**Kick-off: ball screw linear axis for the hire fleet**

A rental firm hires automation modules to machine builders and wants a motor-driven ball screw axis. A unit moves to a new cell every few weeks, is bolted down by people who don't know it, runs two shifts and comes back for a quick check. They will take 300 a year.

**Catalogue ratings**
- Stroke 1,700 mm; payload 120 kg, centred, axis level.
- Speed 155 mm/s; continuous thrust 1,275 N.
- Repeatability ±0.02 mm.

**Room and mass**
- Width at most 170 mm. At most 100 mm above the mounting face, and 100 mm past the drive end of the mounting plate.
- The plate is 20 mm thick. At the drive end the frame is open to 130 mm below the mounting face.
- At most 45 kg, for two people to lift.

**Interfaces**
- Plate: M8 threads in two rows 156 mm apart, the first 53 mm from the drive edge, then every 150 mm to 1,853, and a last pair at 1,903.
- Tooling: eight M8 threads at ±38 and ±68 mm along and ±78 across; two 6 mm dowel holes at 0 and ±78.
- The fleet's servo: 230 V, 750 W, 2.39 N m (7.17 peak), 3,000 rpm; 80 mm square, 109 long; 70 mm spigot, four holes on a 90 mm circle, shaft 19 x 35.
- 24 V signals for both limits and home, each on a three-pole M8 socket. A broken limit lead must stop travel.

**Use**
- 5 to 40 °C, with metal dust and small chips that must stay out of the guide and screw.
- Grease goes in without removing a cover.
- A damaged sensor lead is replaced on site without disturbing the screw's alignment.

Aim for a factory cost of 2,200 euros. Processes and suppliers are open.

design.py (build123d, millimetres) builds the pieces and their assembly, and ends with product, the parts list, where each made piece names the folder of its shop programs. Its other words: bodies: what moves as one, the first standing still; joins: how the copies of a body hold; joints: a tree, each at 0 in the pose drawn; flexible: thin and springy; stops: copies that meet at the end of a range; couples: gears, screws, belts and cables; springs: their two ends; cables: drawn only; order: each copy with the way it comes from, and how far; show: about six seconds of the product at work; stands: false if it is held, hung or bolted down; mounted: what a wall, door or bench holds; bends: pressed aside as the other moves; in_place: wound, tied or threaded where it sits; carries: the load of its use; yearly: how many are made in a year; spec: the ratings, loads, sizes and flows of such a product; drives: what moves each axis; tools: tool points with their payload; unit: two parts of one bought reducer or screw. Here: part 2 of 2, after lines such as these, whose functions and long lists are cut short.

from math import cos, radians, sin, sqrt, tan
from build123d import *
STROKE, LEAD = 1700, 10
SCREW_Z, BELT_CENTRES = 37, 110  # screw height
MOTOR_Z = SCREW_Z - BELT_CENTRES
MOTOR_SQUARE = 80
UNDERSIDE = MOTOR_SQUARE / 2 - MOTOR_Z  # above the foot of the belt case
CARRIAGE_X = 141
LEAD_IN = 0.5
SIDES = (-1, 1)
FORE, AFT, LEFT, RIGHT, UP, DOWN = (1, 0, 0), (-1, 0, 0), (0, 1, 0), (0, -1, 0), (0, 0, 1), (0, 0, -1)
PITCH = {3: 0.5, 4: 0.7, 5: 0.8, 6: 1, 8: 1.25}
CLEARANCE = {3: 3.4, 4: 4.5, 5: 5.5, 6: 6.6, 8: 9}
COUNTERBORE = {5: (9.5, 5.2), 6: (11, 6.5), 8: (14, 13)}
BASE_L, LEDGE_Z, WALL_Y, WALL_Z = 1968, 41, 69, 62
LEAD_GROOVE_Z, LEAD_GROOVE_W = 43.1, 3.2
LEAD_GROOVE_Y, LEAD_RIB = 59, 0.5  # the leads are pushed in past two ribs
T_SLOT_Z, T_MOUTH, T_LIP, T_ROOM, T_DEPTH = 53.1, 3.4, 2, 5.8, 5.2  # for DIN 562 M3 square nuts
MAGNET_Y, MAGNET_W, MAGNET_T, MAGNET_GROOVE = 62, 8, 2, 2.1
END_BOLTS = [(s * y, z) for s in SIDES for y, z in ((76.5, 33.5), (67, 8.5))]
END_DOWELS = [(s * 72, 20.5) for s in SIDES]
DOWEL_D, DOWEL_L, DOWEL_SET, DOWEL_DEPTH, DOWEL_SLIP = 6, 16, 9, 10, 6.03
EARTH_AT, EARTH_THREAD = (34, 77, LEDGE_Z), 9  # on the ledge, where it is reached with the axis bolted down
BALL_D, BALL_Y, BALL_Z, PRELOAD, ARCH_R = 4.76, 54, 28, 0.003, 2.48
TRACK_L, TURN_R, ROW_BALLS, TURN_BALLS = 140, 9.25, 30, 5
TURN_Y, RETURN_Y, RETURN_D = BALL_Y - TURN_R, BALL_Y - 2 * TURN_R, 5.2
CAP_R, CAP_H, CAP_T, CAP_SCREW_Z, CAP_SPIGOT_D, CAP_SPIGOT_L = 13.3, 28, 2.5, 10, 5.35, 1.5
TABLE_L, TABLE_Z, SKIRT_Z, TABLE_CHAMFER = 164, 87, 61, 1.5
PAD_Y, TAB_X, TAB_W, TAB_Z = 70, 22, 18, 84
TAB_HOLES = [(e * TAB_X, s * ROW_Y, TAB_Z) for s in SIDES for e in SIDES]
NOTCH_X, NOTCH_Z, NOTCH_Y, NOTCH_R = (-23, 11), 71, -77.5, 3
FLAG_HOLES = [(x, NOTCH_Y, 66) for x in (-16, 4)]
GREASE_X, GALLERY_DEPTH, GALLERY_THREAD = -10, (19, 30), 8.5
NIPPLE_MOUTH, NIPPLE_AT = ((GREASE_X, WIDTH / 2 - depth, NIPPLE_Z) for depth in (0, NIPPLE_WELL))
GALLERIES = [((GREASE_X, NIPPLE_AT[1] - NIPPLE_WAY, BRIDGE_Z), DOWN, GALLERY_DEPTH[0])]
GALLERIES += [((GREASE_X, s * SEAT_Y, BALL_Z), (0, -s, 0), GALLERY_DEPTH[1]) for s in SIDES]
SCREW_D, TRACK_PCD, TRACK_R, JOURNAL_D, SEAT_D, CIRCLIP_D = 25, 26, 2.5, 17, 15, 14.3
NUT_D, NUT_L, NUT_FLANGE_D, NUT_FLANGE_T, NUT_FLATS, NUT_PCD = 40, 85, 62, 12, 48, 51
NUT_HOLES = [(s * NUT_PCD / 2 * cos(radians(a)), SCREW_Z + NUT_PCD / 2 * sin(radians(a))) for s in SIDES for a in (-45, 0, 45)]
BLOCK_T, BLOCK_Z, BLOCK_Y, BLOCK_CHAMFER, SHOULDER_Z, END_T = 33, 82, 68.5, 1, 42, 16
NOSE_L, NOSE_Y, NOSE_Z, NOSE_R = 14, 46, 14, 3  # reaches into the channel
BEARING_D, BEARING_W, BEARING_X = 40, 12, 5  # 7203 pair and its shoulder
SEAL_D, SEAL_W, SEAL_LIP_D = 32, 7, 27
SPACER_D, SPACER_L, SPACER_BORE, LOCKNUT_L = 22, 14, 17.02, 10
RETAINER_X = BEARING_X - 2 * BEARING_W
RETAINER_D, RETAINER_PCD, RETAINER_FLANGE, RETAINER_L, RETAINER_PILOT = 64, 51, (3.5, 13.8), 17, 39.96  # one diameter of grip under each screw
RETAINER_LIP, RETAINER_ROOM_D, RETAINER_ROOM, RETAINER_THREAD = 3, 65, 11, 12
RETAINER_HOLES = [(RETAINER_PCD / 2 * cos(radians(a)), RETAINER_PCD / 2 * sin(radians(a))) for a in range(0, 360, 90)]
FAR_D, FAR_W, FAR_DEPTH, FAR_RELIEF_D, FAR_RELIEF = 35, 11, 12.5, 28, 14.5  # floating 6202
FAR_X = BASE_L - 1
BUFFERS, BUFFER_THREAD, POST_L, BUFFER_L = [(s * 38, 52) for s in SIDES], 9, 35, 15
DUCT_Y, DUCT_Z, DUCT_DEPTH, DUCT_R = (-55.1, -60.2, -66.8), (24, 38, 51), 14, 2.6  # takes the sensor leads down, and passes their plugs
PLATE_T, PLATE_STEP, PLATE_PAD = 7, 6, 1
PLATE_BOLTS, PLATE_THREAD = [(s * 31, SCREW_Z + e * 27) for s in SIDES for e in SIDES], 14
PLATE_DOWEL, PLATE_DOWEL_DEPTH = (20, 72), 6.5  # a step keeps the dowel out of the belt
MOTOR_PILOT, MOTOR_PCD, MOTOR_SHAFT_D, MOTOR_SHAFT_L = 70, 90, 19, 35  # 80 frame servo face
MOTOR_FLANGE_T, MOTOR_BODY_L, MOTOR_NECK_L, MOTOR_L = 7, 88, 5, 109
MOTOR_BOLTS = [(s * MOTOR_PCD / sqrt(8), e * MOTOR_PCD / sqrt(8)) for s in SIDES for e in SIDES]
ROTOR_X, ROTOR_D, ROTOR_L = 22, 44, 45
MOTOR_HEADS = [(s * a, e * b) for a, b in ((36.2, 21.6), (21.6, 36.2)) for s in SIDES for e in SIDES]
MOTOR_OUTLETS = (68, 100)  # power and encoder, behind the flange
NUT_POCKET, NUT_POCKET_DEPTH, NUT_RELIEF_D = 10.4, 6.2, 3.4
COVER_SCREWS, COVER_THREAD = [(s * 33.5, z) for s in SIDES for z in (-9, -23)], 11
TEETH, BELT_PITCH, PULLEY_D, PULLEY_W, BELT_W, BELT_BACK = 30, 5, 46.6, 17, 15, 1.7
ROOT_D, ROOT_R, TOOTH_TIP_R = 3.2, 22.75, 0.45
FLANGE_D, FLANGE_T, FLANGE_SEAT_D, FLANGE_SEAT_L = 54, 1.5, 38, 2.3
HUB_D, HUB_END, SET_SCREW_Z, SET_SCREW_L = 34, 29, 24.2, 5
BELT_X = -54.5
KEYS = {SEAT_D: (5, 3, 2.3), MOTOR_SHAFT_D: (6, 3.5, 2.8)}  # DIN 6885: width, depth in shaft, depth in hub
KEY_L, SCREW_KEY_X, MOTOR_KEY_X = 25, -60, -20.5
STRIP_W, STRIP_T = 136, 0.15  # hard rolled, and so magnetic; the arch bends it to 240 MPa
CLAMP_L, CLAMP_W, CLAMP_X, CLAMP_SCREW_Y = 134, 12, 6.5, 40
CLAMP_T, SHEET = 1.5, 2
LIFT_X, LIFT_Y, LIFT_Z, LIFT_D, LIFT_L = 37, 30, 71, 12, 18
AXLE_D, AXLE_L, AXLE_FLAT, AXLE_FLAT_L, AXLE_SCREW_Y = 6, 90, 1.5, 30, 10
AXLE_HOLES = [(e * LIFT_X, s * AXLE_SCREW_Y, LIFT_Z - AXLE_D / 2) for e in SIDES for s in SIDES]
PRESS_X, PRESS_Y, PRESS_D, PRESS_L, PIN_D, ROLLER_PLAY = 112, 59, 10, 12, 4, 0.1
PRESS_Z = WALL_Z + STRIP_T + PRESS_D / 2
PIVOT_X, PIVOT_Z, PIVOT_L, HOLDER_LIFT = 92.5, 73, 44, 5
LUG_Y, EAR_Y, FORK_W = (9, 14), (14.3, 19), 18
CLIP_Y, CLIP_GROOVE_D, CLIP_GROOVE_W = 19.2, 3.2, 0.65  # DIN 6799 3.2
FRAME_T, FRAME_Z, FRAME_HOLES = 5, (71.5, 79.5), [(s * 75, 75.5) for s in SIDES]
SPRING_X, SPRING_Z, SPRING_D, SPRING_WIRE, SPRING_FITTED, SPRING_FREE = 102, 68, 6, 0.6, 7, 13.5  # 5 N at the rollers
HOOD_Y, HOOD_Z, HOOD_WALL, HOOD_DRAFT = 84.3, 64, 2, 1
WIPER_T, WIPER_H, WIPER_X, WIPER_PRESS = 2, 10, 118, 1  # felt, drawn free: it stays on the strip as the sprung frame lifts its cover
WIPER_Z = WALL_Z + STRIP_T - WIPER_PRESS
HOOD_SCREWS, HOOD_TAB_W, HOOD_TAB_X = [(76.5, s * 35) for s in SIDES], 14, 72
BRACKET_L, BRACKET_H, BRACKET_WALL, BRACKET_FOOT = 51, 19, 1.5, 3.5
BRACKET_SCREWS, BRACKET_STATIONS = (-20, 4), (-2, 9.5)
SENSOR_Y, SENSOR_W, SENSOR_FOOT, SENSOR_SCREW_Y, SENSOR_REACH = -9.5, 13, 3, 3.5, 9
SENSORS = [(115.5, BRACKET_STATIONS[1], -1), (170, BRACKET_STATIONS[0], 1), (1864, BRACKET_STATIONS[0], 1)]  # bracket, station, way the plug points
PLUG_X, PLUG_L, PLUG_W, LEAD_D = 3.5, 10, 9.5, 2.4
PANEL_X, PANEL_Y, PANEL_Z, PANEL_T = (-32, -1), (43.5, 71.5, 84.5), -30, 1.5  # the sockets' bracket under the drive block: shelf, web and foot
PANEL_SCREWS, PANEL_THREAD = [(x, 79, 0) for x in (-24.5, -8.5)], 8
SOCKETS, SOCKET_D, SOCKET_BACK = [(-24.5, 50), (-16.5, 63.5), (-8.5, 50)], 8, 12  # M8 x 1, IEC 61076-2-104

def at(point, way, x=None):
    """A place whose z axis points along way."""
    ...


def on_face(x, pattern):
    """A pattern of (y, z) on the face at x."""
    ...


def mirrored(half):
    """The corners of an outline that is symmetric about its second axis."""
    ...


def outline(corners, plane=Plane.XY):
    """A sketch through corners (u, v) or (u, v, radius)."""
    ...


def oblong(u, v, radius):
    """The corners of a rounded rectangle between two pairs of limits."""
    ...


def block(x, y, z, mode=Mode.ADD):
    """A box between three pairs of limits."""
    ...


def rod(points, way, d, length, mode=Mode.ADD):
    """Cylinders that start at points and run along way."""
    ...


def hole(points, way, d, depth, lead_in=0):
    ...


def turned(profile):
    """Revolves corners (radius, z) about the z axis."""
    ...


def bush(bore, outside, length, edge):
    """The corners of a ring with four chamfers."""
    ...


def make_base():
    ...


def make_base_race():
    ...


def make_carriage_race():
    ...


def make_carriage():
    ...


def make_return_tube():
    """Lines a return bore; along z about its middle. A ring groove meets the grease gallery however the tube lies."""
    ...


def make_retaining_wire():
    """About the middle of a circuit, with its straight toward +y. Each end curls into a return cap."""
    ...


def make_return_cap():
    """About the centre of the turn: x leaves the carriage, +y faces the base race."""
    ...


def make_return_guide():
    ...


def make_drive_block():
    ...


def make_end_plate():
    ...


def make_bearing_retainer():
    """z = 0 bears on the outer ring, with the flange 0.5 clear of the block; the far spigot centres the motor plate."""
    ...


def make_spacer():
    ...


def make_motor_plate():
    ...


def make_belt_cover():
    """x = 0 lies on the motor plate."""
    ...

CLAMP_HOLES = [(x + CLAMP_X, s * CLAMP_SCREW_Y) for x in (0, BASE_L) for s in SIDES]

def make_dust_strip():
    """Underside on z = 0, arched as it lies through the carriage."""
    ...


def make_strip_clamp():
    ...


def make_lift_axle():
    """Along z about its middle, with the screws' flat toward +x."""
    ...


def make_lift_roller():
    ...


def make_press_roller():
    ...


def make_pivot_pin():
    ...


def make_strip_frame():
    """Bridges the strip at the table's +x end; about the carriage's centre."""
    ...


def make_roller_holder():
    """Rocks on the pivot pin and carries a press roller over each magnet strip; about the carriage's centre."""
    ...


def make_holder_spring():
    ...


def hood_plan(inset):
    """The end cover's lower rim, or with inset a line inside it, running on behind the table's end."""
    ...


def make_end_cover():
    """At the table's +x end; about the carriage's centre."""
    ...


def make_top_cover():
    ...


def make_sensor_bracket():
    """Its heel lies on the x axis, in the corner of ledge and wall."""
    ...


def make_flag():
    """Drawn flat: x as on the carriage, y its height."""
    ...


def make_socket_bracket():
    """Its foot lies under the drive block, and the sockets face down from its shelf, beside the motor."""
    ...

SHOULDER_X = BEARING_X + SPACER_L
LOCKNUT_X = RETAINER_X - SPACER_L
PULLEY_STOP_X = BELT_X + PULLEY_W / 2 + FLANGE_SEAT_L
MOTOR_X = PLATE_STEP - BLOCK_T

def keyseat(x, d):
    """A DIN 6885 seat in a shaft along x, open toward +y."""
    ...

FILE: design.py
def screw_track(turns):
    """The rolled length, along z: one lead of the right-hand ball track, repeated."""
    with BuildPart() as lead:
        rod([(0, 0, 0)], UP, SCREW_D, LEAD)
        for start in (-LEAD / 2, LEAD / 2):
            with BuildLine():
                path = Helix(LEAD, LEAD, TRACK_PCD / 2, center=(0, 0, start))
            with BuildSketch(Plane.XZ):
                with Locations((TRACK_PCD / 2, start)):
                    Circle(TRACK_R)
            sweep(path=path, is_frenet=True, mode=Mode.SUBTRACT)
    ends = lead.faces().filter_by(GeomType.PLANE).sort_by(Axis.Z)
    skin = [Pos(0, 0, k * LEAD) * face for k in range(turns) for face in lead.faces() - ends]
    return Solid(Shell([ends[0], *skin, Pos(0, 0, (turns - 1) * LEAD) * ends[-1]]))


def make_ball_screw():
    """Along x as in the base."""
    r, journal, seat, far = SPACER_D / 2, JOURNAL_D / 2, SEAT_D / 2 - 0.01, SEAT_D / 2
    tip, groove, end, c = BELT_X + PULLEY_W / 2 - HUB_END, FAR_X + FAR_W, FAR_X + FAR_W + 2.7, LEAD_IN
    start, turns = SHOULDER_X + 5, (FAR_X - SHOULDER_X) // LEAD
    with BuildPart() as screw:
        revolve(outline([(tip, 0), (tip, seat - c), (tip + c, seat), (PULLEY_STOP_X, seat), (PULLEY_STOP_X, journal), (SHOULDER_X, journal),
                         (SHOULDER_X, r), (start, r), (start, 0)]), Axis.X)
        revolve(outline([(start + turns * LEAD, 0), (start + turns * LEAD, r), (FAR_X, r), (FAR_X, far), (groove, far),
                         (groove, CIRCLIP_D / 2), (groove + 1.1, CIRCLIP_D / 2), (groove + 1.1, far), (end - c, far), (end, far - c), (end, 0)]), Axis.X)
        keyseat(SCREW_KEY_X, SEAT_D)
        add(at((start, 0, 0), FORE) * screw_track(turns), clean=False)
    return screw.part


def make_ball_nut():
    """Along x, with the flange's seating face at x = 0."""
    body, port = NUT_L - NUT_FLANGE_T, TRACK_L / 2 + GREASE_X
    with BuildPart() as nut:
        rod([(0, 0, 0)], AFT, NUT_FLANGE_D, NUT_FLANGE_T)
        Box(NUT_L, NUT_FLANGE_D, NUT_FLATS, mode=Mode.INTERSECT)
        rod([(0, 0, 0)], FORE, NUT_D - 0.03, body)
        chamfer(nut.edges().sort_by(Axis.X)[-1], 1)
        hole([(body, 0, 0)], AFT, SCREW_D + 0.1, NUT_L)
        hole([(body, 0, 0)], AFT, 33, 1)  # wipers
        hole([(-NUT_FLANGE_T, 0, 0)], FORE, 33, 1)
        hole([(0, y, z - SCREW_Z) for y, z in NUT_HOLES], AFT, CLEARANCE[6], NUT_FLANGE_T)
        revolve(outline(oblong((port - 2.5, port + 2.5), (NUT_D / 2 - 1.5, NUT_D), 1)), Axis.X, mode=Mode.SUBTRACT)  # grease groove
        hole([(port, 0, 0)], DOWN, 1.5, NUT_D / 2)
    return nut.part


def make_motor():
    """Along x, with the flange face at x = 0 and the lead outlets toward +y."""
    h, notch, flat = MOTOR_SQUARE / 2, 25.5, 17

    def section(quarter, x):
        corners = mirrored([(c[0], -c[1], *c[2:]) for c in reversed(quarter)] + quarter)
        return outline(corners, Plane.YZ.offset(x))

    with BuildPart() as motor:
        extrude(section([(h, 34.5), (34.5, h)], 0), MOTOR_FLANGE_T, dir=FORE)
        extrude(section([(h, notch), (notch + 5, notch), (notch, notch + 5), (notch, h)], 0), MOTOR_BODY_L, dir=FORE)
        extrude(section([(h, flat), (33, flat), (33, 23), (23, 33), (flat, 33), (flat, h)], MOTOR_BODY_L), MOTOR_NECK_L, dir=FORE)
        extrude(section([(h, flat), (37.5, 19), (32, 24), (24, 32), (19, 37.5), (flat, h)], MOTOR_L), MOTOR_L - MOTOR_BODY_L - MOTOR_NECK_L, dir=AFT)
        rod([(0, 0, 0)], AFT, MOTOR_PILOT, 3)
        rod(on_face(MOTOR_BODY_L, MOTOR_HEADS), FORE, 7, 3)  # screws of the end shield
        for y, z in MOTOR_HEADS:
            extrude(hexagon(2.5, 0).moved(at((MOTOR_BODY_L + 3, y, z), FORE)), 1.5, dir=AFT, mode=Mode.SUBTRACT)
        for x in MOTOR_OUTLETS:
            extrude(outline(oblong((x - 8, x + 8), (-14, 14), 2), Plane.XZ.offset(-h)), 3, dir=LEFT)
            extrude(outline(oblong((x - 6, x + 6), (-9, 9), 2), Plane.XZ.offset(-h)), 9, dir=LEFT)
        hole(on_face(0, MOTOR_BOLTS), FORE, 6.5, MOTOR_FLANGE_T)
        hole([(-3, 0, 0)], FORE, 20.1, MOTOR_BODY_L + 0.1)
        hole([(ROTOR_X - 1, 0, 0)], FORE, ROTOR_D + 1, ROTOR_L + 2)
    return motor.part


def make_motor_shaft():
    stop = BELT_X - PULLEY_W / 2 + HUB_END - MOTOR_X
    with BuildPart() as shaft:
        rod([(MOTOR_BODY_L - 3, 0, 0)], AFT, 20, MOTOR_BODY_L - 3 - stop)
        rod([(ROTOR_X, 0, 0)], FORE, ROTOR_D, ROTOR_L)
        rod([(0, 0, 0)], AFT, MOTOR_SHAFT_D - 0.02, MOTOR_SHAFT_L)
        chamfer(shaft.edges().sort_by(Axis.X)[0], LEAD_IN)
        keyseat(MOTOR_KEY_X, MOTOR_SHAFT_D)
    return shaft.part


def pulley(bore, flanged):
    """Teeth from z = 0 up, hub on top, keyway toward +x."""
    width, _, depth = KEYS[bore]
    with BuildPart() as wheel:
        with BuildSketch() as teeth:
            Circle(PULLEY_D / 2)
            with PolarLocations(ROOT_R + ROOT_D / 2, TEETH):
                SlotCenterToCenter(ROOT_D, ROOT_D, mode=Mode.SUBTRACT)
            fillet([v for v in teeth.vertices() if Vector(v).length > PULLEY_D / 2 - 0.01], TOOTH_TIP_R)
        extrude(amount=PULLEY_W)
        rod([(0, 0, -FLANGE_SEAT_L)], UP, FLANGE_SEAT_D, PULLEY_W + 2 * FLANGE_SEAT_L)
        rod([(0, 0, 0)], UP, HUB_D, HUB_END)
        chamfer(wheel.edges().group_by(Axis.Z)[-1], LEAD_IN)
        if flanged:
            rod([(0, 0, -FLANGE_T), (0, 0, PULLEY_W)], UP, FLANGE_D, FLANGE_T)
        hole([(0, 0, HUB_END)], DOWN, bore, HUB_END, LEAD_IN)
        hole([(0, 0, -FLANGE_SEAT_L)], UP, bore, HUB_END, LEAD_IN)
        block((0, bore / 2 + depth), (-width / 2, width / 2), (-FLANGE_SEAT_L, HUB_END), Mode.SUBTRACT)
        for way in (FORE, LEFT):
            hole([(0, 0, SET_SCREW_Z)], way, 5, HUB_D / 2)
    return wheel.part


def make_screw_pulley():
    return pulley(SEAT_D, flanged=False)


def make_motor_pulley():
    return pulley(MOTOR_SHAFT_D, flanged=True)


def make_belt():
    """Round the screw's axis at the origin and the motor's axis below it."""
    middle, half = ROOT_R + 0.3, TEETH // 2
    with BuildPart() as belt:
        with BuildSketch(Plane.YZ):
            with Locations((0, -BELT_CENTRES / 2)):
                SlotCenterToCenter(BELT_CENTRES, PULLEY_D + 2 * BELT_BACK, rotation=90)
                SlotCenterToCenter(BELT_CENTRES, PULLEY_D, rotation=90, mode=Mode.SUBTRACT)
                with GridLocations(2 * middle, BELT_PITCH, 2, BELT_CENTRES // BELT_PITCH - 1):
                    SlotCenterToCenter(0.6, 2.9)
            for z, start in ((0, 0), (-BELT_CENTRES, 180)):
                with Locations((0, z)), PolarLocations(middle, half + 1, start, 180, endpoint=True):
                    SlotCenterToCenter(0.6, 2.9)
        extrude(amount=BELT_W / 2, both=True)
    return belt.part


def ring(bore, outside, width, edge=0.3):
    with BuildPart() as part:
        turned(bush(bore, outside, width, edge))
    return part.part


def outer_ring(inner, land, outside, width):
    """A bearing's outer ring with its balls and cage, which stand back from both faces."""
    with BuildPart() as part:
        turned(bush(inner + 0.06, outside, width, 0.5))
        hole([(0, 0, 0)], UP, land, 0.5)
        hole([(0, 0, width)], DOWN, land, 0.5)
    return part.part


def make_shaft_seal():
    a, b = SPACER_D / 2, SEAL_D / 2
    with BuildPart() as seal:
        turned([(a + 0.5, 0), (b - 0.3, 0), (b, 0.3), (b, SEAL_W), (b - 1.2, SEAL_W), (b - 1.2, 1.5), (a + 1.8, 1.5), (a + 1.8, 6), (a + 0.6, 6), (a, 5), (a, 4.6), (a + 0.5, 3)])
    return seal.part


def make_locknut():
    with BuildPart() as nut:
        turned(bush(JOURNAL_D, 28, LOCKNUT_L, 0.4))
        with Locations((0, 0, LOCKNUT_L / 2)), PolarLocations(14, 4):
            Box(4, 4, LOCKNUT_L, mode=Mode.SUBTRACT)
    return nut.part


def make_circlip():
    with BuildPart() as clip:
        with BuildSketch():
            with Locations((-0.4, 0)):
                Circle(8.95)
            with Locations((8.6, -2.6), (8.6, 2.6)):
                Circle(1.9)
                Circle(0.85, mode=Mode.SUBTRACT)
            Circle(CIRCLIP_D / 2, mode=Mode.SUBTRACT)
            with Locations((9, 0)):
                Rectangle(6, 1.6, mode=Mode.SUBTRACT)
        extrude(amount=1)
    return clip.part


def make_e_clip():
    with BuildPart() as clip:
        rod([(0, 0, 0)], UP, 7, 0.6)
        hole([(0, 0, 0)], UP, CLIP_GROOVE_D, 0.6)
        block((0, 4), (-1.35, 1.35), (0, 0.6), Mode.SUBTRACT)
    return clip.part


def make_wiper():
    """Stuck inside the front wall of an end cover, across the whole strip; about the carriage's centre."""
    low, high = WIPER_Z, WIPER_Z + WIPER_H
    with BuildPart() as felt:
        for inset, mode in ((HOOD_WALL, Mode.ADD), (HOOD_WALL + WIPER_T, Mode.SUBTRACT)):
            extrude(hood_plan(inset), high - HOOD_Z, taper=HOOD_DRAFT, mode=mode)
            extrude(hood_plan(inset), HOOD_Z - low, dir=DOWN, mode=mode)
        split(bisect_by=Plane.YZ.offset(WIPER_X))
    return felt.part


def make_magnet_strip():
    with BuildPart() as strip:
        block((1, BASE_L - 1), (-MAGNET_W / 2, MAGNET_W / 2), (0, MAGNET_T))
    return strip.part


def hexagon(across_flats, z):
    with BuildSketch(Plane.XY.offset(z)) as sketch:
        RegularPolygon(across_flats / 2, 6, major_radius=False)
    return sketch.sketch


def make_buffer_post():
    with BuildPart() as post:
        extrude(hexagon(10, 0), POST_L)
        rod([(0, 0, 0)], DOWN, 5, 7.5)
        hole([(0, 0, POST_L)], DOWN, 5, 12)
    return post.part


def make_buffer():
    with BuildPart() as buffer:
        turned([(0, 0), (7.5, 0), (7.5, BUFFER_L, 2), (0, BUFFER_L)])
        rod([(0, 0, 0)], DOWN, 5, 10)
    return buffer.part


def make_grease_nipple():
    with BuildPart() as nipple:
        turned([(0, -5), (3, -5), (3, 3), (0, 3)])
        extrude(hexagon(7, 0), 2.5)
        hole([(0, 0, 3)], DOWN, 1.5, 8, 1.2)
    return nipple.part


def make_sensor():
    """About its two screws, standing on z = 0: fork toward -x, socket toward +x."""
    half, fork = SENSOR_W / 2, (-SENSOR_REACH - 3.3, -SENSOR_REACH + 3.3)
    with BuildPart() as sensor:
        block((fork[0], PLUG_X), (-half, half), (0, SENSOR_FOOT))
        block(fork, (-half, half), (0, 15.5))
        block(fork, (-2.5, 2.5), (6.5, 15.5), Mode.SUBTRACT)
        block((PLUG_X, PLUG_X + 6), (-3.8, 3.3), (1.6, 2.8))  # contact blade, off centre as its key
        hole([(0, s * SENSOR_SCREW_Y, 0) for s in SIDES], UP, 3.2, SENSOR_FOOT)
    return sensor.part


def make_sensor_plug():
    with BuildPart() as plug:
        block((PLUG_X, PLUG_X + PLUG_L), (-PLUG_W / 2, PLUG_W / 2), (0.4, 4.8))
        chamfer(plug.edges().filter_by(Axis.Z).group_by(Axis.X)[-1], 3)
        block((PLUG_X, PLUG_X + 6), (-3.8, 3.3), (1.6, 2.8), Mode.SUBTRACT)
    return plug.part


def make_sensor_socket():
    """Its collar lies behind the panel, on z = 0; the three pins stand unevenly, as its key."""
    with BuildPart() as socket:
        turned([(0, -SOCKET_BACK), (2.5, -SOCKET_BACK), (3.5, -8), (3.5, 0), (SOCKET_D / 2, 0), (SOCKET_D / 2, 10.5), (SOCKET_D / 2 - 0.5, 11), (0, 11)])
        extrude(hexagon(10, 0), -3)
        hole([(0, 0, 11)], DOWN, 5.5, 7)
        rod([(-1.7, 0, 4), (1.7, 0, 4), (0, 1.7, 4)], UP, 1, 5.5)
    return socket.part


def make_socket_nut():
    with BuildPart() as nut:
        extrude(hexagon(10, 0), 2)
        hole([(0, 0, 0)], UP, SOCKET_D, 2)
    return nut.part


def motor_plug(rows):
    """A latching plug of rows x rows poles, lying on z = 0, with its lead entering at x = 0."""
    side = 4.2 * rows + 2
    with BuildPart() as plug:
        block((0, 24), (-side / 2, side / 2), (0, side))
        block((10, 22), (-1.7, 1.7), (side, side + 2))
        grid = [4.2 * (k - (rows - 1) / 2) for k in range(rows)]
        hole([(24, y, side / 2 + z) for y in grid for z in grid], AFT, 3, 9)
    return plug.part


def key(width):
    with BuildPart() as part:
        with BuildSketch():
            SlotOverall(KEY_L, width)
        extrude(amount=width)
    return part.part


def screw(m, length, head, socket, depth):
    """head: corners (radius, z) from the bearing face up."""
    with BuildPart() as part:
        turned([(0, -length), (0.38 * m, -length), (m / 2, 0.12 * m - length), (m / 2, 0), *head, (0, head[-1][1] if head else 0)])
        extrude(hexagon(socket, head[-1][1] if head else 0), -depth, mode=Mode.SUBTRACT)
    return part.part


def cap_screw(m, length):
    d, socket = {3: (5.5, 2.5), 4: (7, 3), 5: (8.5, 4), 6: (10, 5), 8: (13, 6)}[m]
    return screw(m, length, [(d / 2, 0), (d / 2, 0.9 * m), (d / 2 - 0.1 * m, m)], socket, 0.55 * m)


def button_screw(m, length):
    return screw(m, length, [(0.95 * m, 0), (0.95 * m, 0.25 * m, 0.3 * m), (0.45 * m, 0.55 * m)], {3: 2, 4: 2.5}[m], 0.35 * m)


def dowel(d, length):
    with BuildPart() as pin:
        rod([(0, 0, 0)], UP, d, length)
        chamfer(pin.edges().filter_by(GeomType.CIRCLE), d / 10)
    return pin.part


def square_nut(m, side, height):
    with BuildPart() as nut:
        block((-side / 2, side / 2), (-side / 2, side / 2), (0, height))
        hole([(0, 0, 0)], UP, m, height)
    return nut.part


def make_ball():
    with BuildPart() as ball:
        Sphere(BALL_D / 2)
    return ball.part


# ---------------------------------------------------------------- places

FRAME = Pos(0, 0, UNDERSIDE)
CARRIAGE = FRAME * Pos(CARRIAGE_X, 0, 0)
ENDS = [CARRIAGE * Rot(0, 0, 180), CARRIAGE]  # toward the drive, toward the far end
SCREW = FRAME * Pos(0, 0, SCREW_Z)
MOTOR = FRAME * Pos(MOTOR_X, 0, MOTOR_Z)
PLATE = FRAME * Pos(-BLOCK_T, 0, 0)
RETAINER = SCREW * at((RETAINER_X, 0, 0), AFT, LEFT)
PULLEYS = {SEAT_D: SCREW * at((BELT_X + PULLEY_W / 2, 0, 0), AFT, LEFT), MOTOR_SHAFT_D: FRAME * at((BELT_X - PULLEY_W / 2, 0, MOTOR_Z), FORE, LEFT)}
TURNS = [CARRIAGE * at((e * TRACK_L / 2, s * TURN_Y, BALL_Z), (0, 0, e * s), (e, 0, 0)) for e in SIDES for s in SIDES]
POSTS = [FRAME * at(p, way) for x, way in ((NOSE_L, FORE), (BASE_L, AFT)) for p in on_face(x, BUFFERS)]
BRACKETS = [FRAME * Pos(x, -WALL_Y, LEDGE_Z) for x, _, _ in SENSORS]
SWITCHES = [place * at((station, SENSOR_Y, BRACKET_FOOT), UP, (way, 0, 0)) for place, (_, station, way) in zip(BRACKETS, SENSORS)]
PANEL = [FRAME * at((x, y, PANEL_Z), DOWN) for x, y in SOCKETS]
MOTOR_PLUGS = [(210, 125, 0), (210, 90, 0)]
ROW_X = [TRACK_L * (k / (ROW_BALLS - 1) - 0.5) for k in range(ROW_BALLS)]
BALLS = [CARRIAGE * Pos(x, s * y, BALL_Z) for y in (RETURN_Y, BALL_Y) for s in SIDES for x in ROW_X]
BALLS += [turn * Rot(0, 0, 180 * (k + 1) / (TURN_BALLS + 1)) * Pos(0, -TURN_R, 0) for turn in TURNS for k in range(TURN_BALLS)]

if __name__ == "__main__":
    base_race, carriage_race, magnet_strip, ball = make_base_race(), make_carriage_race(), make_magnet_strip(), make_ball()
    return_tube, return_cap, return_guide, end_cover = make_return_tube(), make_return_cap(), make_return_guide(), make_end_cover()
    strip_clamp, lift_axle, lift_roller, press_roller = make_strip_clamp(), make_lift_axle(), make_lift_roller(), make_press_roller()
    strip_frame, roller_holder, pivot_pin, holder_spring = make_strip_frame(), make_roller_holder(), make_pivot_pin(), make_holder_spring()
    spacer, shaft_seal, retaining_wire, e_clip = make_spacer(), make_shaft_seal(), make_retaining_wire(), make_e_clip()
    sensor_bracket, sensor, sensor_plug = make_sensor_bracket(), make_sensor(), make_sensor_plug()
    sensor_socket, socket_nut = make_sensor_socket(), make_socket_nut()
    buffer_post, buffer, wiper = make_buffer_post(), make_buffer(), make_wiper()
    fixed_inner, fixed_outer = ring(JOURNAL_D, 25, BEARING_W), outer_ring(25, 33, BEARING_D, BEARING_W)
    dowel_pin, roller_pin = dowel(DOWEL_D, DOWEL_L), dowel(PIN_D, FORK_W)
    slot_nut, motor_nut = square_nut(3, 5.5, 1.8), square_nut(6, 10, 5)
    m8x40, m6x25, m6x20, m5x16, m4x16, m3x10 = (cap_screw(*size) for size in ((8, 40), (6, 25), (6, 20), (5, 16), (4, 16), (3, 10)))
    button_m3x6, button_m3x10, button_m4x8 = button_screw(3, 6), button_screw(3, 10), button_screw(4, 8)
    set_screw, grease_plug = screw(5, SET_SCREW_L, [], 2.5, 2), screw(4, 4, [], 2, 1.5)
    thin_screw, tapping_screw = screw(3, 8, [(3, 0), (3, 0.5), (2.7, 0.8)], 1.5, 1.5), screw(2.9, 9.5, [(2.8, 0), (2.8, 1.5), (1.8, 2.2)], 2, 1.4)

    assembly = Compound(children=[
        FRAME * make_base(),  # Base-1
        *[FRAME * at((BASE_L / 2, s * BALL_Y, BALL_Z), (0, 0, e), (e * s, 0, 0)) * base_race for s in SIDES for e in SIDES],  # Base race
        *[FRAME * Pos(0, s * MAGNET_Y, WALL_Z - MAGNET_GROOVE) * magnet_strip for s in SIDES],  # Magnet strip
        *[FRAME * at(p, way) * dowel_pin for x, way in ((DOWEL_SET, AFT), (BASE_L - DOWEL_SET, FORE)) for p in on_face(x, END_DOWELS)],  # Dowel
        PLATE * at((DOWEL_DEPTH, *PLATE_DOWEL), AFT) * dowel_pin,  # Dowel-5
        FRAME * make_drive_block(),  # Drive block-1
        *[PLATE * at(p, AFT) * m8x40 for p in on_face(COUNTERBORE[8][1], END_BOLTS)],  # Block screw
        FRAME * Pos(BASE_L, 0, 0) * make_end_plate(),  # End plate-1
        *[FRAME * at(p, FORE) * m6x25 for p in on_face(BASE_L + END_T - COUNTERBORE[6][1], END_BOLTS)],  # End screw
        *[place * buffer_post for place in POSTS],  # Buffer post
        *[place * Pos(0, 0, POST_L) * buffer for place in POSTS],  # Buffer
        FRAME * Pos(EARTH_AT) * ring(4.3, 8, 0.8, 0.1),  # Earth washer-1
        FRAME * Pos(EARTH_AT) * Pos(0, 0, 0.8) * button_m4x8,  # Earth screw-1

        SCREW * make_ball_screw(),  # Ball screw-1
        *[SCREW * at((BEARING_X - k * BEARING_W, 0, 0), AFT) * fixed_inner for k in range(2)],  # Fixed bearing inner
        *[SCREW * at((BEARING_X - k * BEARING_W, 0, 0), AFT) * fixed_outer for k in range(2)],  # Fixed bearing outer
        *[SCREW * at((x, 0, 0), AFT) * spacer for x in (SHOULDER_X, RETAINER_X)],  # Spacer
        SCREW * at((BEARING_X + SEAL_W + LEAD_IN, 0, 0), AFT) * shaft_seal,  # Shaft seal-1
        RETAINER * at((0, 0, RETAINER_LIP + SEAL_W), DOWN) * shaft_seal,  # Shaft seal-2
        RETAINER * make_bearing_retainer(),  # Bearing retainer-1
        *[RETAINER * Pos(x, y, RETAINER_FLANGE[1] - COUNTERBORE[5][1]) * m5x16 for x, y in RETAINER_HOLES],  # Retainer screw
        SCREW * at((LOCKNUT_X, 0, 0), AFT) * make_locknut(),  # Locknut-1
        SCREW * at((FAR_X, 0, 0), FORE) * ring(SEAT_D, 21.4, FAR_W),  # Far bearing inner-1
        SCREW * at((FAR_X, 0, 0), FORE) * outer_ring(21.4, 29, FAR_D, FAR_W),  # Far bearing outer-1
        SCREW * at((FAR_X + FAR_W, 0, 0), FORE) * make_circlip(),  # Circlip-1

        PLATE * make_motor_plate(),  # Motor plate-1
        *[PLATE * at(p, AFT) * m6x20 for p in on_face(-PLATE_T - PLATE_PAD, PLATE_BOLTS)],  # Plate screw
        MOTOR * make_motor(),  # Motor-1
        MOTOR * make_motor_shaft(),  # Motor shaft-1
        *[MOTOR * at(p, FORE) * m6x20 for p in on_face(MOTOR_FLANGE_T, MOTOR_BOLTS)],  # Motor screw
        *[MOTOR * at(p, AFT, LEFT) * motor_nut for p in on_face(NUT_POCKET_DEPTH - PLATE_T - PLATE_STEP, MOTOR_BOLTS)],  # Motor nut
        Pos(MOTOR_PLUGS[0]) * motor_plug(2),  # Power plug-1
        Pos(MOTOR_PLUGS[1]) * motor_plug(3),  # Encoder plug-1
        SCREW * at((SCREW_KEY_X, SEAT_D / 2 - KEYS[SEAT_D][1], 0), LEFT, FORE) * key(5),  # Screw key-1
        MOTOR * at((MOTOR_KEY_X, MOTOR_SHAFT_D / 2 - KEYS[MOTOR_SHAFT_D][1], 0), LEFT, FORE) * key(6),  # Motor key-1
        PULLEYS[SEAT_D] * make_screw_pulley(),  # Screw pulley-1
        PULLEYS[MOTOR_SHAFT_D] * make_motor_pulley(),  # Motor pulley-1
        *[place * at((d / 2 + KEYS[d][0] - KEYS[d][1] + SET_SCREW_L, 0, SET_SCREW_Z), FORE) * set_screw for d, place in PULLEYS.items()],  # Set screw
        *[place * at((0, d / 2 - 0.01 + SET_SCREW_L, SET_SCREW_Z), LEFT) * set_screw for d, place in PULLEYS.items()],  # Set screw
        SCREW * Pos(BELT_X, 0, 0) * make_belt(),  # Belt-1
        PLATE * Pos(-PLATE_T, 0, 0) * make_belt_cover(),  # Belt cover-1
        *[PLATE * at(p, FORE) * m4x16 for p in on_face(0, COVER_SCREWS)],  # Belt cover screw

        CARRIAGE * make_carriage(),  # Carriage-1
        *[CARRIAGE * at((0, s * BALL_Y, BALL_Z), (0, 0, e), (-e * s, 0, 0)) * carriage_race for s in SIDES for e in SIDES],  # Carriage race
        *[CARRIAGE * at((0, s * RETURN_Y, BALL_Z), FORE, UP) * return_tube for s in SIDES],  # Return tube
        *[place * ball for place in BALLS],  # Ball
        *[CARRIAGE * at((0, s * TURN_Y, BALL_Z), UP, (s, 0, 0)) * retaining_wire for s in SIDES],  # Retaining wire
        *[place * return_guide for place in TURNS],  # Return guide
        *[place * return_cap for place in TURNS],  # Return cap
        *[place * at((CAP_T, 0, e * CAP_SCREW_Z), FORE) * m3x10 for place in TURNS for e in SIDES],  # Return cap screw
        CARRIAGE * Pos(-TRACK_L / 2, 0, SCREW_Z) * make_ball_nut(),  # Ball nut-1
        *[CARRIAGE * at(p, AFT) * m6x25 for p in on_face(-TRACK_L / 2 - NUT_FLANGE_T, NUT_HOLES)],  # Flange screw
        CARRIAGE * at(NIPPLE_AT, LEFT) * make_grease_nipple(),  # Grease nipple-1
        *[CARRIAGE * at(p, -Vector(way)) * grease_plug for p, way, _ in GALLERIES],  # Gallery screw
        CARRIAGE * at((0, NOTCH_Y, 0), RIGHT, FORE) * make_flag(),  # Flag-1
        *[CARRIAGE * at(p, RIGHT) * Pos(0, 0, SHEET) * button_m3x6 for p in FLAG_HOLES],  # Flag screw

        FRAME * Pos(0, 0, WALL_Z) * make_dust_strip(),  # Dust strip-1
        *[FRAME * Pos(x + CLAMP_X, 0, WALL_Z + STRIP_T) * strip_clamp for x in (0, BASE_L)],  # Strip clamp
        *[FRAME * Pos(x, y, WALL_Z + STRIP_T + CLAMP_T) * button_m3x6 for x, y in CLAMP_HOLES],  # Clamp screw
        *[end * at((LIFT_X, 0, LIFT_Z), LEFT, UP) * lift_axle for end in ENDS],  # Lift axle
        *[end * at((LIFT_X, s * LIFT_Y - LIFT_L / 2, LIFT_Z), LEFT) * lift_roller for end in ENDS for s in SIDES],  # Lift roller
        *[CARRIAGE * Pos(x, y, LIFT_Z + AXLE_FLAT) * button_m3x10 for x, y, _ in AXLE_HOLES],  # Axle screw
        *[end * strip_frame for end in ENDS],  # Strip frame
        *[end * at(p, FORE) * m3x10 for end in ENDS for p in on_face(TABLE_L / 2 + FRAME_T, FRAME_HOLES)],  # Frame screw
        *[end * roller_holder for end in ENDS],  # Roller holder
        *[end * Pos(SPRING_X, 0, SPRING_Z) * holder_spring for end in ENDS],  # Holder spring
        *[end * at((PIVOT_X, 0, PIVOT_Z), LEFT) * pivot_pin for end in ENDS],  # Pivot pin
        *[end * at((PIVOT_X, s * CLIP_Y, PIVOT_Z), (0, s, 0), DOWN) * e_clip for end in ENDS for s in SIDES],  # E-clip
        *[end * at((PRESS_X, s * PRESS_Y - PRESS_L / 2, PRESS_Z), LEFT) * press_roller for end in ENDS for s in SIDES],  # Press roller
        *[end * at((PRESS_X, s * (PRESS_Y - FORK_W / 2), PRESS_Z), (0, s, 0)) * roller_pin for end in ENDS for s in SIDES],  # Roller pin
        *[end * end_cover for end in ENDS],  # End cover
        *[end * wiper for end in ENDS],  # Wiper
        *[end * Pos(x, y, FRAME_Z[1] + HOOD_WALL) * tapping_screw for end in ENDS for x, y in HOOD_SCREWS],  # End cover screw

        CARRIAGE * Pos(0, 0, TAB_Z) * make_top_cover(),  # Top cover-1
        *[CARRIAGE * Pos(x, y, z + SHEET) * thin_screw for x, y, z in TAB_HOLES],  # Top cover screw

        *[place * sensor_bracket for place in BRACKETS],  # Sensor bracket
        *[place * at((x, T_LIP, T_SLOT_Z - LEDGE_Z), LEFT, FORE) * slot_nut for place in BRACKETS for x in BRACKET_SCREWS],  # Slot nut
        *[place * at((x, -BRACKET_WALL, T_SLOT_Z - LEDGE_Z), RIGHT) * button_m3x6 for place in BRACKETS for x in BRACKET_SCREWS],  # Bracket screw
        *[place * sensor for place in SWITCHES],  # Sensor
        *[place * Pos(0, s * SENSOR_SCREW_Y, SENSOR_FOOT) * button_m3x6 for place in SWITCHES for s in SIDES],  # Sensor screw
        *[place * sensor_plug for place in SWITCHES],  # Sensor plug
        FRAME * make_socket_bracket(),  # Socket bracket-1
        *[FRAME * at(p, DOWN) * Pos(0, 0, PANEL_T) * button_m4x8 for p in PANEL_SCREWS],  # Socket bracket screw
        *[place * sensor_socket for place in PANEL],  # Sensor socket
        *[place * Pos(0, 0, PANEL_T) * socket_nut for place in PANEL],  # Socket nut
    ])


# ---------------------------------------------------------------- product


def copies(name, last, first=1):
    return [f"{name}-{k}" for k in range(first, last + 1)]


def spot(place, x=0, y=0, z=0):
    """A point of a place, in the product's frame."""
    return [round(v, 3) for v in (place * Pos(x, y, z)).position]


def made(name, material, finish, **more):
    return {name: {"folder": name.lower().replace(" ", "_"), "material": material, "finish": finish, **more}}


def thread(male, d, start, end, pitch=None):
    """A thread along z."""
    return {"male": male, "d": d, "pitch": pitch or PITCH[d], "from": [0, 0, start], "to": [0, 0, end]}


def set_screw_threads(bore):
    """The two tapped holes of a pulley's hub, one over its keyway."""
    return [{"male": False, "d": 5, "pitch": PITCH[5], "from": [x * HUB_D / 2, y * HUB_D / 2, SET_SCREW_Z], "to": [x * inner, y * inner, SET_SCREW_Z]}
            for x, y, inner in ((1, 0, bore / 2 + KEYS[bore][2]), (0, 1, bore / 2))]


def put(names, way=None, travel=30):
    names = [names] if isinstance(names, str) else names
    return {"put": names, "from": list(way), "travel": travel} if way else {"put": names}


def ball_steps(before, count, way):
    """Lays an open run of balls in grease: every other one, then the rest."""
    names = copies("Ball", before + count, before + 1)
    return [put(names[0::2], way, 50), put(names[1::2], way, 50)]


def sensor_lead(k):
    """From a sensor's plug into the wall's groove, along it, down the drive block's duct, and across under the block to its socket."""
    x, _, way = SENSORS[k]
    lane, leg, drop = -LEAD_GROOVE_Y - (6.3, 3.8, 1.3)[k], (DUCT_Y[0] + DUCT_Y[1]) / 2, (-12, -8.5, -5)[k]
    clear, row = x + way * (BRACKET_L / 2 + 1), SENSOR_Y - WALL_Y
    bend = (lane - row) / 2
    route = [((clear, row, LEDGE_Z + BRACKET_FOOT + 1.4), (way, 0, 0))]
    route += [((clear + bend, row + bend, LEAD_GROOVE_Z), LEFT), ((clear, lane, LEAD_GROOVE_Z), AFT)] if way > 0 else [
        ((clear - 10, row + 7, LEAD_GROOVE_Z), (-0.7, 0.7, 0)), ((clear - 22, lane, LEAD_GROOVE_Z), AFT)]
    route += [((drop + 10, lane, LEAD_GROOVE_Z), AFT), ((drop, (lane + leg) / 2, LEAD_GROOVE_Z - 10), (0, (leg - lane) / 15, -1))]
    route += [((drop, leg, DUCT_Z[0] - 2), DOWN), ((drop, leg, 0), DOWN), *[((drop, y, -9), LEFT) for y in (leg + 9, 0)]]
    route += [((SOCKETS[k][0], SOCKETS[k][1] - 9, -9), LEFT)]
    start, end = ["frame", spot(SWITCHES[k], PLUG_X + PLUG_L, 0, 2.6), [way, 0, 0]], ["frame", spot(PANEL[k], z=-SOCKET_BACK), list(DOWN)]
    return {"d": LEAD_D, "finish": "black rubber", "through": [start, *[["frame", spot(FRAME, *p), [round(v, 2) for v in w]] for p, w in route], end]}


def sensor_steps(k):
    """Socket and sensor of lead k. The near limit's fork is slid in round the flag."""
    path = [[-6, 0, 0]] * (k == 1) + [[0, -30, 0]]
    return [
        {"put": [f"Sensor socket-{k}"], "path": [[0, 0, 11.5], [-60, 0, 0]]}, put(f"Socket nut-{k}", DOWN),
        {"group": f"sensor {k}", "steps": [put(f"Sensor bracket-{k}"), put(f"Sensor-{k}", UP), put(copies("Sensor screw", 2 * k, 2 * k - 1), UP),
                                           put(f"Sensor plug-{k}", (SENSORS[k - 1][2], 0, 0), 40)]},
        {"put": [f"@sensor {k}"], "path": path}, put(copies("Bracket screw", 2 * k, 2 * k - 1), RIGHT),
    ]


def motor_lead(k, d, height):
    x, y, _ = MOTOR_PLUGS[k]
    return {"d": d, "finish": "black rubber", "through": [["frame", spot(MOTOR, MOTOR_OUTLETS[k], MOTOR_SQUARE / 2 + 9), list(LEFT)], ["frame", [x, y, height], list(FORE)]]}


def strip_guide_steps(k, e):
    """Lift rollers of end k, which faces e along x, its sprung frame and its cover, each built aside."""
    a, b = 2 * k - 1, 2 * k
    near, far = (0, -e, 0), (0, e, 0)
    return [
        {"group": f"lift {k}", "steps": [put(f"Lift axle-{k}"), put(f"Lift roller-{a}", near), put(f"Lift roller-{b}", far)]},
        {"group": f"holder {k}", "steps": [
            put(f"Roller holder-{k}"), put(copies("Press roller", b, a), (e, 0, 0)), put(f"Roller pin-{a}", near), put(f"Roller pin-{b}", far),
            put(f"Holder spring-{k}", UP), put(f"Strip frame-{k}", UP), put(f"Pivot pin-{k}", far, 110), put(copies("E-clip", b, a), UP)]},
        {"group": f"cover {k}", "steps": [put(f"End cover-{k}"), {"put": [f"Wiper-{k}"], "path": [[-3 * e, 0, 0], [0, 0, -20]]}]},
    ]


ALUMINIUM, ANODISED, STAINLESS = "aluminium 6061-T6", "aluminium", "stainless steel"
BALL_SCREW = "ball screw 25 x 10 C7, 60 HRC, with finished ends and flanged nut 40 x 85, ordered with a grease groove"
SERVO = "AC servo motor 230 V 750 W, 80 frame, 2.39 N m, 3000 rpm, 23-bit absolute encoder"
ANGULAR = "angular contact ball bearing 7203 B, 17 x 40 x 12, matched for light preload"

product = {
    "name": "Ball screw linear axis 170 x 1700",
    "yearly": 300,
    "pieces": {
        **made("Base", ALUMINIUM, ANODISED),
        **made("Base race", "bearing steel 100Cr6", "steel"),
        **made("Carriage race", "bearing steel 100Cr6", "steel"),
        **made("Carriage", ALUMINIUM, ANODISED),
        **made("Return tube", "acetal (POM)", "white plastic"),
        **made("Retaining wire", "spring steel", "steel"),
        **made("Return cap", "acetal (POM)", "black plastic"),
        **made("Return guide", "acetal (POM)", "black plastic"),
        **made("Drive block", ALUMINIUM, ANODISED),
        **made("End plate", ALUMINIUM, ANODISED),
        **made("Bearing retainer", "steel C45", "blackened steel"),
        **made("Spacer", "bearing steel 100Cr6", "steel"),
        **made("Motor plate", ALUMINIUM, ANODISED),
        **made("Belt cover", ALUMINIUM, ANODISED),
        **made("Dust strip", "stainless spring steel 301", STAINLESS, flexible=True),
        **made("Strip clamp", "stainless steel 304", STAINLESS),
        **made("Lift axle", "stainless steel 303", STAINLESS),
        **made("Lift roller", "acetal (POM)", "white plastic"),
        **made("Press roller", "acetal (POM)", "white plastic"),
        **made("Pivot pin", "stainless steel 303", STAINLESS),
        **made("Strip frame", "PA12", "dark grey plastic"),
        **made("Roller holder", "PA12", "dark grey plastic"),
        **made("Holder spring", "spring steel", "steel"),
        **made("End cover", "ABS", "#ecece8 plastic"),
        **made("Top cover", "stainless steel 304", STAINLESS),
        **made("Sensor bracket", ALUMINIUM, ANODISED),
        **made("Flag", "stainless steel 304", STAINLESS),
        **made("Socket bracket", "stainless steel 304", STAINLESS),
        "Ball screw": {"bought": BALL_SCREW, "finish": "steel", "material": "steel", "grams": 7000,
                       "threads": [{"male": True, "d": JOURNAL_D, "pitch": 1, "from": [LOCKNUT_X + 3, 0, 0], "to": [PULLEY_STOP_X, 0, 0]}]},
        "Ball nut": {"bought": BALL_SCREW, "finish": "steel", "material": "steel", "grams": 600},
        "Motor": {"bought": SERVO, "finish": "#c8c8c6 paint", "grams": 1340},
        "Motor shaft": {"bought": SERVO, "finish": "steel", "material": "steel", "grams": 710},
        "Power plug": {"bought": "latching plug, 4 poles, 600 V 15 A, on the motor's lead", "finish": "white plastic", "grams": 6},
        "Encoder plug": {"bought": "latching plug, 9 poles, on the encoder's lead", "finish": "white plastic", "grams": 8},
        "Screw pulley": {"bought": "timing pulley HTD 30-5M-15, hard anodised, bore 15 H7 with keyway", "finish": "aluminium", "material": ALUMINIUM,
                         "grams": 91, "threads": set_screw_threads(SEAT_D)},
        "Motor pulley": {"bought": "timing pulley HTD 30-5M-15 with flanges, hard anodised, bore 19 H7 with keyway", "finish": "aluminium", "material": ALUMINIUM,
                         "grams": 91, "threads": set_screw_threads(MOTOR_SHAFT_D)},
        "Belt": {"bought": "timing belt HTD 370-5M-15, glass cord", "finish": "black rubber", "material": "rubber CR", "grams": 22},
        "Fixed bearing inner": {"bought": ANGULAR, "finish": "steel", "material": "steel", "grams": 22},
        "Fixed bearing outer": {"bought": ANGULAR, "finish": "steel", "material": "steel", "grams": 43},
        "Far bearing inner": {"bought": "BEARING 6202"},
        "Far bearing outer": {"bought": "BEARING 6202"},
        "Shaft seal": {"bought": "radial shaft seal DIN 3760 A 22 x 32 x 7 NBR", "finish": "black rubber", "material": "rubber NBR", "grams": 5},
        "Locknut": {"bought": "self-locking slotted nut M17 x 1", "finish": "blackened steel", "material": "steel", "grams": 28, "threads": [thread(False, JOURNAL_D, 0, LOCKNUT_L, 1)]},
        "Circlip": {"bought": "circlip DIN 471 15 x 1", "finish": "blackened steel", "material": "spring steel", "grams": 1, "flexible": True},
        "Screw key": {"bought": "parallel key DIN 6885 A 5 x 5 x 25", "finish": "steel", "material": "steel", "grams": 5},
        "Motor key": {"bought": "parallel key DIN 6885 A 6 x 6 x 25", "finish": "steel", "material": "steel", "grams": 7},
        "Ball": {"bought": "BALL 4.76"},
        "Magnet strip": {"bought": "bonded ferrite magnet strip 8 x 2", "finish": "black plastic", "grams": 115},
        "Wiper": {"bought": "self-adhesive wool felt strip 10 x 2", "finish": "dark grey plastic", "material": "felt", "grams": 1},
        "Buffer post": {"bought": "hexagon spacer M5 x 35, male and female", "finish": "zinc steel", "material": "steel", "grams": 23,
                        "threads": [thread(True, 5, 0, -7.5), thread(False, 5, POST_L, POST_L - 12)]},
        "Buffer": {"bought": "polyurethane buffer 15 x 15, 90 Shore A, with M5 stud", "finish": "black rubber", "material": "TPU", "grams": 6, "threads": [thread(True, 5, 0, -10)]},
        "Grease nipple": {"bought": "flush grease nipple DIN 3405 M6", "finish": "zinc steel", "material": "steel", "grams": 2, "threads": [thread(True, 6, 0, -5)]},
        "Sensor": {"bought": "slotted optical sensor 24 V 35 mA, 5 mm slot, EE-SX674 type", "finish": "#c8c8c6 plastic", "grams": 3},
        "Sensor plug": {"bought": "keyed sensor plug, L terminal bridged to plus for light-on, with lead 3 x 0.14 mm2", "finish": "black plastic", "grams": 2},
        "Sensor socket": {"bought": "rear-mounting panel connector M8, 3 poles, 30 V 3 A, moulded on the sensor's lead", "finish": "chrome", "material": "brass", "grams": 6,
                          "threads": [thread(True, SOCKET_D, 0, 10.5, 1)]},
        "Socket nut": {"bought": "panel nut M8 x 1, 10 across flats", "finish": "chrome", "material": "brass", "grams": 0.6, "threads": [thread(False, SOCKET_D, 0, 2, 1)]},
        "Slot nut": {"bought": "square nut DIN 562 M3", "finish": "zinc steel", "material": "steel", "grams": 0.3, "threads": [thread(False, 3, 0, 1.8)]},
        "Motor nut": {"bought": "square nut DIN 557 M6", "finish": "zinc steel", "material": "steel", "grams": 3, "threads": [thread(False, 6, 0, 5)]},
        "Top cover screw": {"bought": "ultra-low head screw M3 x 8", "finish": STAINLESS, "material": "stainless steel 304", "grams": 0.5, "threads": [thread(True, 3, 0, -8)]},
        "Dowel": {"bought": "ISO2338 6x16"},
        "Roller pin": {"bought": "ISO2338 4x18"},
        "E-clip": {"bought": "DIN6799 3.2"},
        "Block screw": {"bought": "ISO4762 M8x40"},
        "End screw": {"bought": "ISO4762 M6x25"},
        "Flange screw": {"bought": "ISO4762 M6x25"},
        "Plate screw": {"bought": "ISO4762 M6x20"},
        "Motor screw": {"bought": "ISO4762 M6x20"},
        "Retainer screw": {"bought": "ISO4762 M5x16"},
        "Belt cover screw": {"bought": "ISO4762 M4x16"},
        "Return cap screw": {"bought": "ISO4762 M3x10"},
        "Frame screw": {"bought": "ISO4762 M3x10"},
        "Axle screw": {"bought": "ISO7380 M3x10"},
        "Clamp screw": {"bought": "ISO7380 M3x6"},
        "Flag screw": {"bought": "ISO7380 M3x6"},
        "Bracket screw": {"bought": "ISO7380 M3x6"},
        "Sensor screw": {"bought": "ISO7380 M3x6"},
        "Socket bracket screw": {"bought": "ISO7380 M4x8"},
        "Earth screw": {"bought": "ISO7380 M4x8"},
        "Earth washer": {"bought": "serrated lock washer DIN 6798 A 4.3", "finish": "zinc steel", "material": "spring steel", "grams": 0.2},
        "Set screw": {"bought": "ISO4026 M5x5"},
        "Gallery screw": {"bought": "ISO4026 M4x4"},
        "End cover screw": {"bought": "TAPPING 2.9x9.5"},
    },
    "bodies": {
        "frame": ["Base-1"],
        "carriage": [name for piece, count in (
            ("Carriage", 1), ("Carriage race", 4), ("Ball", len(BALLS)), ("Return tube", 2), ("Return guide", 4), ("Return cap", 4), ("Return cap screw", 8),
            ("Retaining wire", 2), ("Ball nut", 1), ("Flange screw", 6), ("Grease nipple", 1), ("Gallery screw", 3), ("Flag", 1), ("Flag screw", 2),
            ("Lift axle", 2), ("Lift roller", 4), ("Axle screw", 4), ("Strip frame", 2), ("Frame screw", 4), ("Holder spring", 2), ("Pivot pin", 2),
            ("E-clip", 4), ("End cover", 2), ("Wiper", 2), ("End cover screw", 4), ("Top cover", 1), ("Top cover screw", 4)) for name in copies(piece, count)],
        "screw": ["Ball screw-1", *copies("Fixed bearing inner", 2), *copies("Spacer", 2), "Locknut-1", "Far bearing inner-1", "Circlip-1",
                  "Screw key-1", "Screw pulley-1", "Set screw-1", "Set screw-3"],
        "rotor": ["Motor shaft-1", "Motor key-1", "Motor pulley-1", "Set screw-2", "Set screw-4"],
        **{f"holder {k}": [f"Roller holder-{k}", *copies("Press roller", 2 * k, 2 * k - 1), *copies("Roller pin", 2 * k, 2 * k - 1)] for k in (1, 2)},
    },
    # Threads in metal that turn or travel get threadlocker, and the gallery screws sealant; neither is listed as a join
    # Dowels (m6), the far bearing (j6) and the seals are drawn at their nominal sizes, and the sensor plugs hold by their contacts
    "joins": [
        *[[name, "Base-1", "press"] for name in copies("Base race", 4) + copies("Dowel", 4)],
        *[[name, "Base-1", "glue"] for name in copies("Magnet strip", 2)],
        *[[name, "Carriage-1", "press"] for name in copies("Carriage race", 4)],
        ["Dowel-5", "Drive block-1", "press"],
        ["Shaft seal-1", "Drive block-1", "press"],
        ["Shaft seal-2", "Bearing retainer-1", "press"],
        ["Far bearing inner-1", "Ball screw-1", "press"],
        *[[f"Wiper-{k}", f"End cover-{k}", "glue"] for k in (1, 2)],
        *[[f"Roller pin-{k}", f"Roller holder-{(k + 1) // 2}", "press"] for k in range(1, 5)],
        *[[f"Sensor plug-{k}", f"Sensor-{k}", "press"] for k in range(1, 4)],
    ],
    "joints": [
        {"name": "travel", "type": "slide", "on": "frame", "moves": "carriage", "at": spot(CARRIAGE, z=BALL_Z), "axis": list(FORE), "range": [0, STROKE]},
        {"name": "screw", "type": "hinge", "on": "frame", "moves": "screw", "at": spot(SCREW), "axis": list(FORE)},
        {"name": "rotor", "type": "hinge", "on": "frame", "moves": "rotor", "at": spot(MOTOR), "axis": list(FORE)},
        *[{"name": f"holder {k}", "type": "hinge", "on": "carriage", "moves": f"holder {k}", "at": spot(end, PIVOT_X, 0, PIVOT_Z),
           "axis": [0, -e, 0], "range": [0, HOLDER_LIFT]} for k, e, end in zip((1, 2), SIDES, ENDS)],
    ],
    "stops": [{"joint": f"holder {k}", "at": HOLDER_LIFT, "between": [f"Roller holder-{k}", f"Strip frame-{k}"]} for k in (1, 2)],
    "couples": [
        {"follows": "screw", "drive": "travel", "ratio": -360 / LEAD, "between": ["Ball screw-1", "Ball nut-1"], "unit": True},
        {"follows": "rotor", "drive": "screw", "between": ["Motor pulley-1", "Screw pulley-1"], "belt": "Belt-1"},
    ],
    "springs": [{"copy": f"Holder spring-{k}", "from": [f"holder {k}", spot(end, SPRING_X, 0, SPRING_Z)],
                 "to": ["carriage", spot(end, SPRING_X, 0, SPRING_Z + SPRING_FITTED)]} for k, end in zip((1, 2), ENDS)],
    "bends": [["Dust strip-1", name] for name in copies("Lift roller", 4) + copies("Press roller", 4) + copies("Wiper", 2)],
    # 2.39 N m rated and 7.17 peak, belt 1:1, lead 10, 85% efficient; 930 rpm is 79% of the speed at which the screw whips.
    "drives": [{"joint": "travel", "by": ["Motor-1", "Motor shaft-1"], "rated": 1275, "peak": 3825, "speed": 155, "brake": False}],
    "tools": [{"on": "Carriage-1", "at": spot(CARRIAGE, z=TABLE_Z), "payload_kg": 120}],
    "carries": [{"on": ["Carriage-1"], "newtons": 1180}],
    # Rails, all from the cabinet:
    #   230 V three-phase from the servo drive, 4.5 A rated, 13.5 A peak: motor U, V, W and earth, by the 4 x 0.75 mm2 lead and Power plug.
    #   5 V 0.2 A from the drive's encoder port: supply, serial data and battery, by the shielded lead and Encoder plug.
    #   24 V DC 0.11 A from the control supply: near limit, home and far limit, each by a three-core lead to its own Sensor socket, to the drive's inputs.
    # The limits conduct while their beam is clear, so a broken lead stops travel. They trip 2 past the stroke and 5 before the buffers, and stay tripped in them.
    # The drive trips on motor overload, and stands behind the cabinet's breaker and mains filter.
    # The cabinet's stop button opens both torque-off channels of the drive. Earth screw takes the machine's bond; its washer bites through the anodising.
    # There is no brake, so the axis lies level. The carriage can crush at both ends, so it runs inside the machine's guard.
    # Each sensor lead is one cord from plug to socket. Its plug goes up the drive block's duct and out of the base's window, with nothing taken off.
    "cables": [*[sensor_lead(k) for k in range(3)], motor_lead(0, 6.5, 5.2), motor_lead(1, 6, 7.3)],
    "order": [
        put("Base-1"),
        *[put(f"Base race-{k}", LEFT if k < 3 else RIGHT) for k in range(1, 5)],  # both tracks are then ground in one clamping, true to the dowel holes
        put(copies("Magnet strip", 2), UP),
        put(copies("Dowel", 2), AFT), put(copies("Dowel", 4, 3), FORE), put("Earth washer-1", UP), put("Earth screw-1", UP),
        put(copies("Slot nut", 4), AFT, 200), put(copies("Slot nut", 6, 5), FORE, 150),
        {"group": "slider", "steps": [
            put("Carriage-1"), put("Gallery screw-1", UP), put("Gallery screw-2", RIGHT, 50), put("Gallery screw-3", LEFT, 50),
            *[put(f"Carriage race-{k}", RIGHT if k < 3 else LEFT, 50) for k in range(1, 5)],  # and these true to the pads and the nut's seat
            put("Grease nipple-1", LEFT), put(copies("Return tube", 2), FORE, 170),
            *[put([f"Ball-{k}", f"Ball-{k + ROW_BALLS}"], FORE, 170) for k in range(1, ROW_BALLS + 1)],
            *ball_steps(2 * ROW_BALLS, ROW_BALLS, RIGHT), *ball_steps(3 * ROW_BALLS, ROW_BALLS, LEFT),
            *[step for k, way in ((1, AFT), (2, FORE)) for step in (
                put(copies("Return guide", 2 * k, 2 * k - 1), way),
                *[put([f"Ball-{4 * ROW_BALLS + turn * TURN_BALLS + n}" for turn in (2 * k - 2, 2 * k - 1) for n in layer], way) for layer in ((1, 5), (2, 4), (3,))])],
            put(copies("Retaining wire", 2), DOWN),
            *[step for k, way in ((1, AFT), (2, FORE)) for step in (
                put(copies("Return cap", 2 * k, 2 * k - 1), way), put(copies("Return cap screw", 4 * k, 4 * k - 3), way))]]},
        put("@slider", AFT, 260),
        put(["Ball screw-1", "Ball nut-1"], AFT, 2020), put(copies("Flange screw", 6), AFT, 180),
        put("Spacer-1", AFT, 110),
        {"group": "drive end", "steps": [
            put("Drive block-1"), put("Shaft seal-1", AFT, 60), put("Dowel-5", AFT), put(copies("Buffer post", 2), FORE), put(copies("Buffer", 2), FORE),
            put("Socket bracket-1", DOWN), put(copies("Socket bracket screw", 2), DOWN, 50)]},
        put("@drive end", AFT, 160),
        put(["Fixed bearing inner-1", "Fixed bearing outer-1"], AFT, 100), put(["Fixed bearing inner-2", "Fixed bearing outer-2"], AFT, 100),
        {"group": "retainer", "steps": [put("Bearing retainer-1"), put("Shaft seal-2", AFT)]},
        put("@retainer", AFT, 80), put(copies("Retainer screw", 4), AFT, 80), put("Spacer-2", AFT, 80), put("Locknut-1", AFT, 60),
        # The dowels set both supports, and with them the screw, in line with the guide
        put(copies("Block screw", 4), AFT, 110),
        put(["Far bearing inner-1", "Far bearing outer-1"], FORE), put("Circlip-1", FORE),
        {"group": "far end", "steps": [put("End plate-1"), put(copies("Buffer post", 4, 3), AFT), put(copies("Buffer", 4, 3), AFT)]},
        put("@far end", FORE, 80), put(copies("End screw", 4), FORE, 50),
        # The far limit's lead lies deepest in the groove, and goes in first
        *sensor_steps(3), *sensor_steps(2), put("Flag-1", RIGHT), put(copies("Flag screw", 2), RIGHT), *sensor_steps(1),
        put("Motor plate-1", AFT, 70), put(copies("Plate screw", 4), AFT, 70),
        put("Screw key-1", LEFT, 100), put("Screw pulley-1", AFT, 50), put("Set screw-1", LEFT, 100), put("Set screw-3", DOWN, 160),
        {"put": copies("Motor nut", 4), "path": [[0, 0, 9], [-50, 0, 0]]},
        {"group": "servo", "steps": [put(["Motor-1", "Motor shaft-1"]), put("Motor key-1", LEFT, 60), put("Motor pulley-1", AFT, 50),
                                     put("Set screw-2", LEFT, 60), put("Set screw-4", UP, 60)]},
        {"put": ["@servo"], "path": [[50, 0, 0], [0, 140, 0]]}, put(copies("Motor screw", 4), FORE, 140),
        put(["Power plug-1", "Encoder plug-1"], LEFT),  # they come on the motor's leads
        # The motor hangs on its slack screws, and is pushed up while the belt is hooked over its pulley and slid onto the screw's.
        # A weight at the flange then pulls it down with 138 N until the screws are tight
        {"put": ["Belt-1"], "in_place": "wound"},
        put("Belt cover-1", AFT, 60), put(copies("Belt cover screw", 4), FORE, 140),
        *strip_guide_steps(1, -1), *strip_guide_steps(2, 1),
        put("@lift 1", UP), put("@lift 2", UP), put(copies("Axle screw", 4), UP),
        put("Dust strip-1", UP, 40), put("Strip clamp-1", UP), put(copies("Clamp screw", 2), UP, 40),
        put("@holder 1", UP), put(copies("Frame screw", 2), AFT, 160), put("@holder 2", UP), put(copies("Frame screw", 4, 3), FORE, 60),
        put("@cover 1", UP), put("@cover 2", UP), put(copies("End cover screw", 4), UP), put("Top cover-1", UP), put(copies("Top cover screw", 4), UP),
        # The strip's far end stays free until the holders have formed its arch. The carriage is run to that end, and the strip pulled flat with 5 N
        put("Strip clamp-2", UP), put(copies("Clamp screw", 4, 3), UP, 40),
    ],
    "show": [{"move": {"travel": 900}, "seconds": 6, "steady": True}, {"move": {"travel": 800}, "seconds": 1.2}],
    "stands": False,
    "mounted": ["Base-1"],
    "spec": {"size": [2066, None, 200], "grams": 40000, "volts": 230, "watts": 750, "mates": [["Motor plate-1", "PCD 90"]]},
}
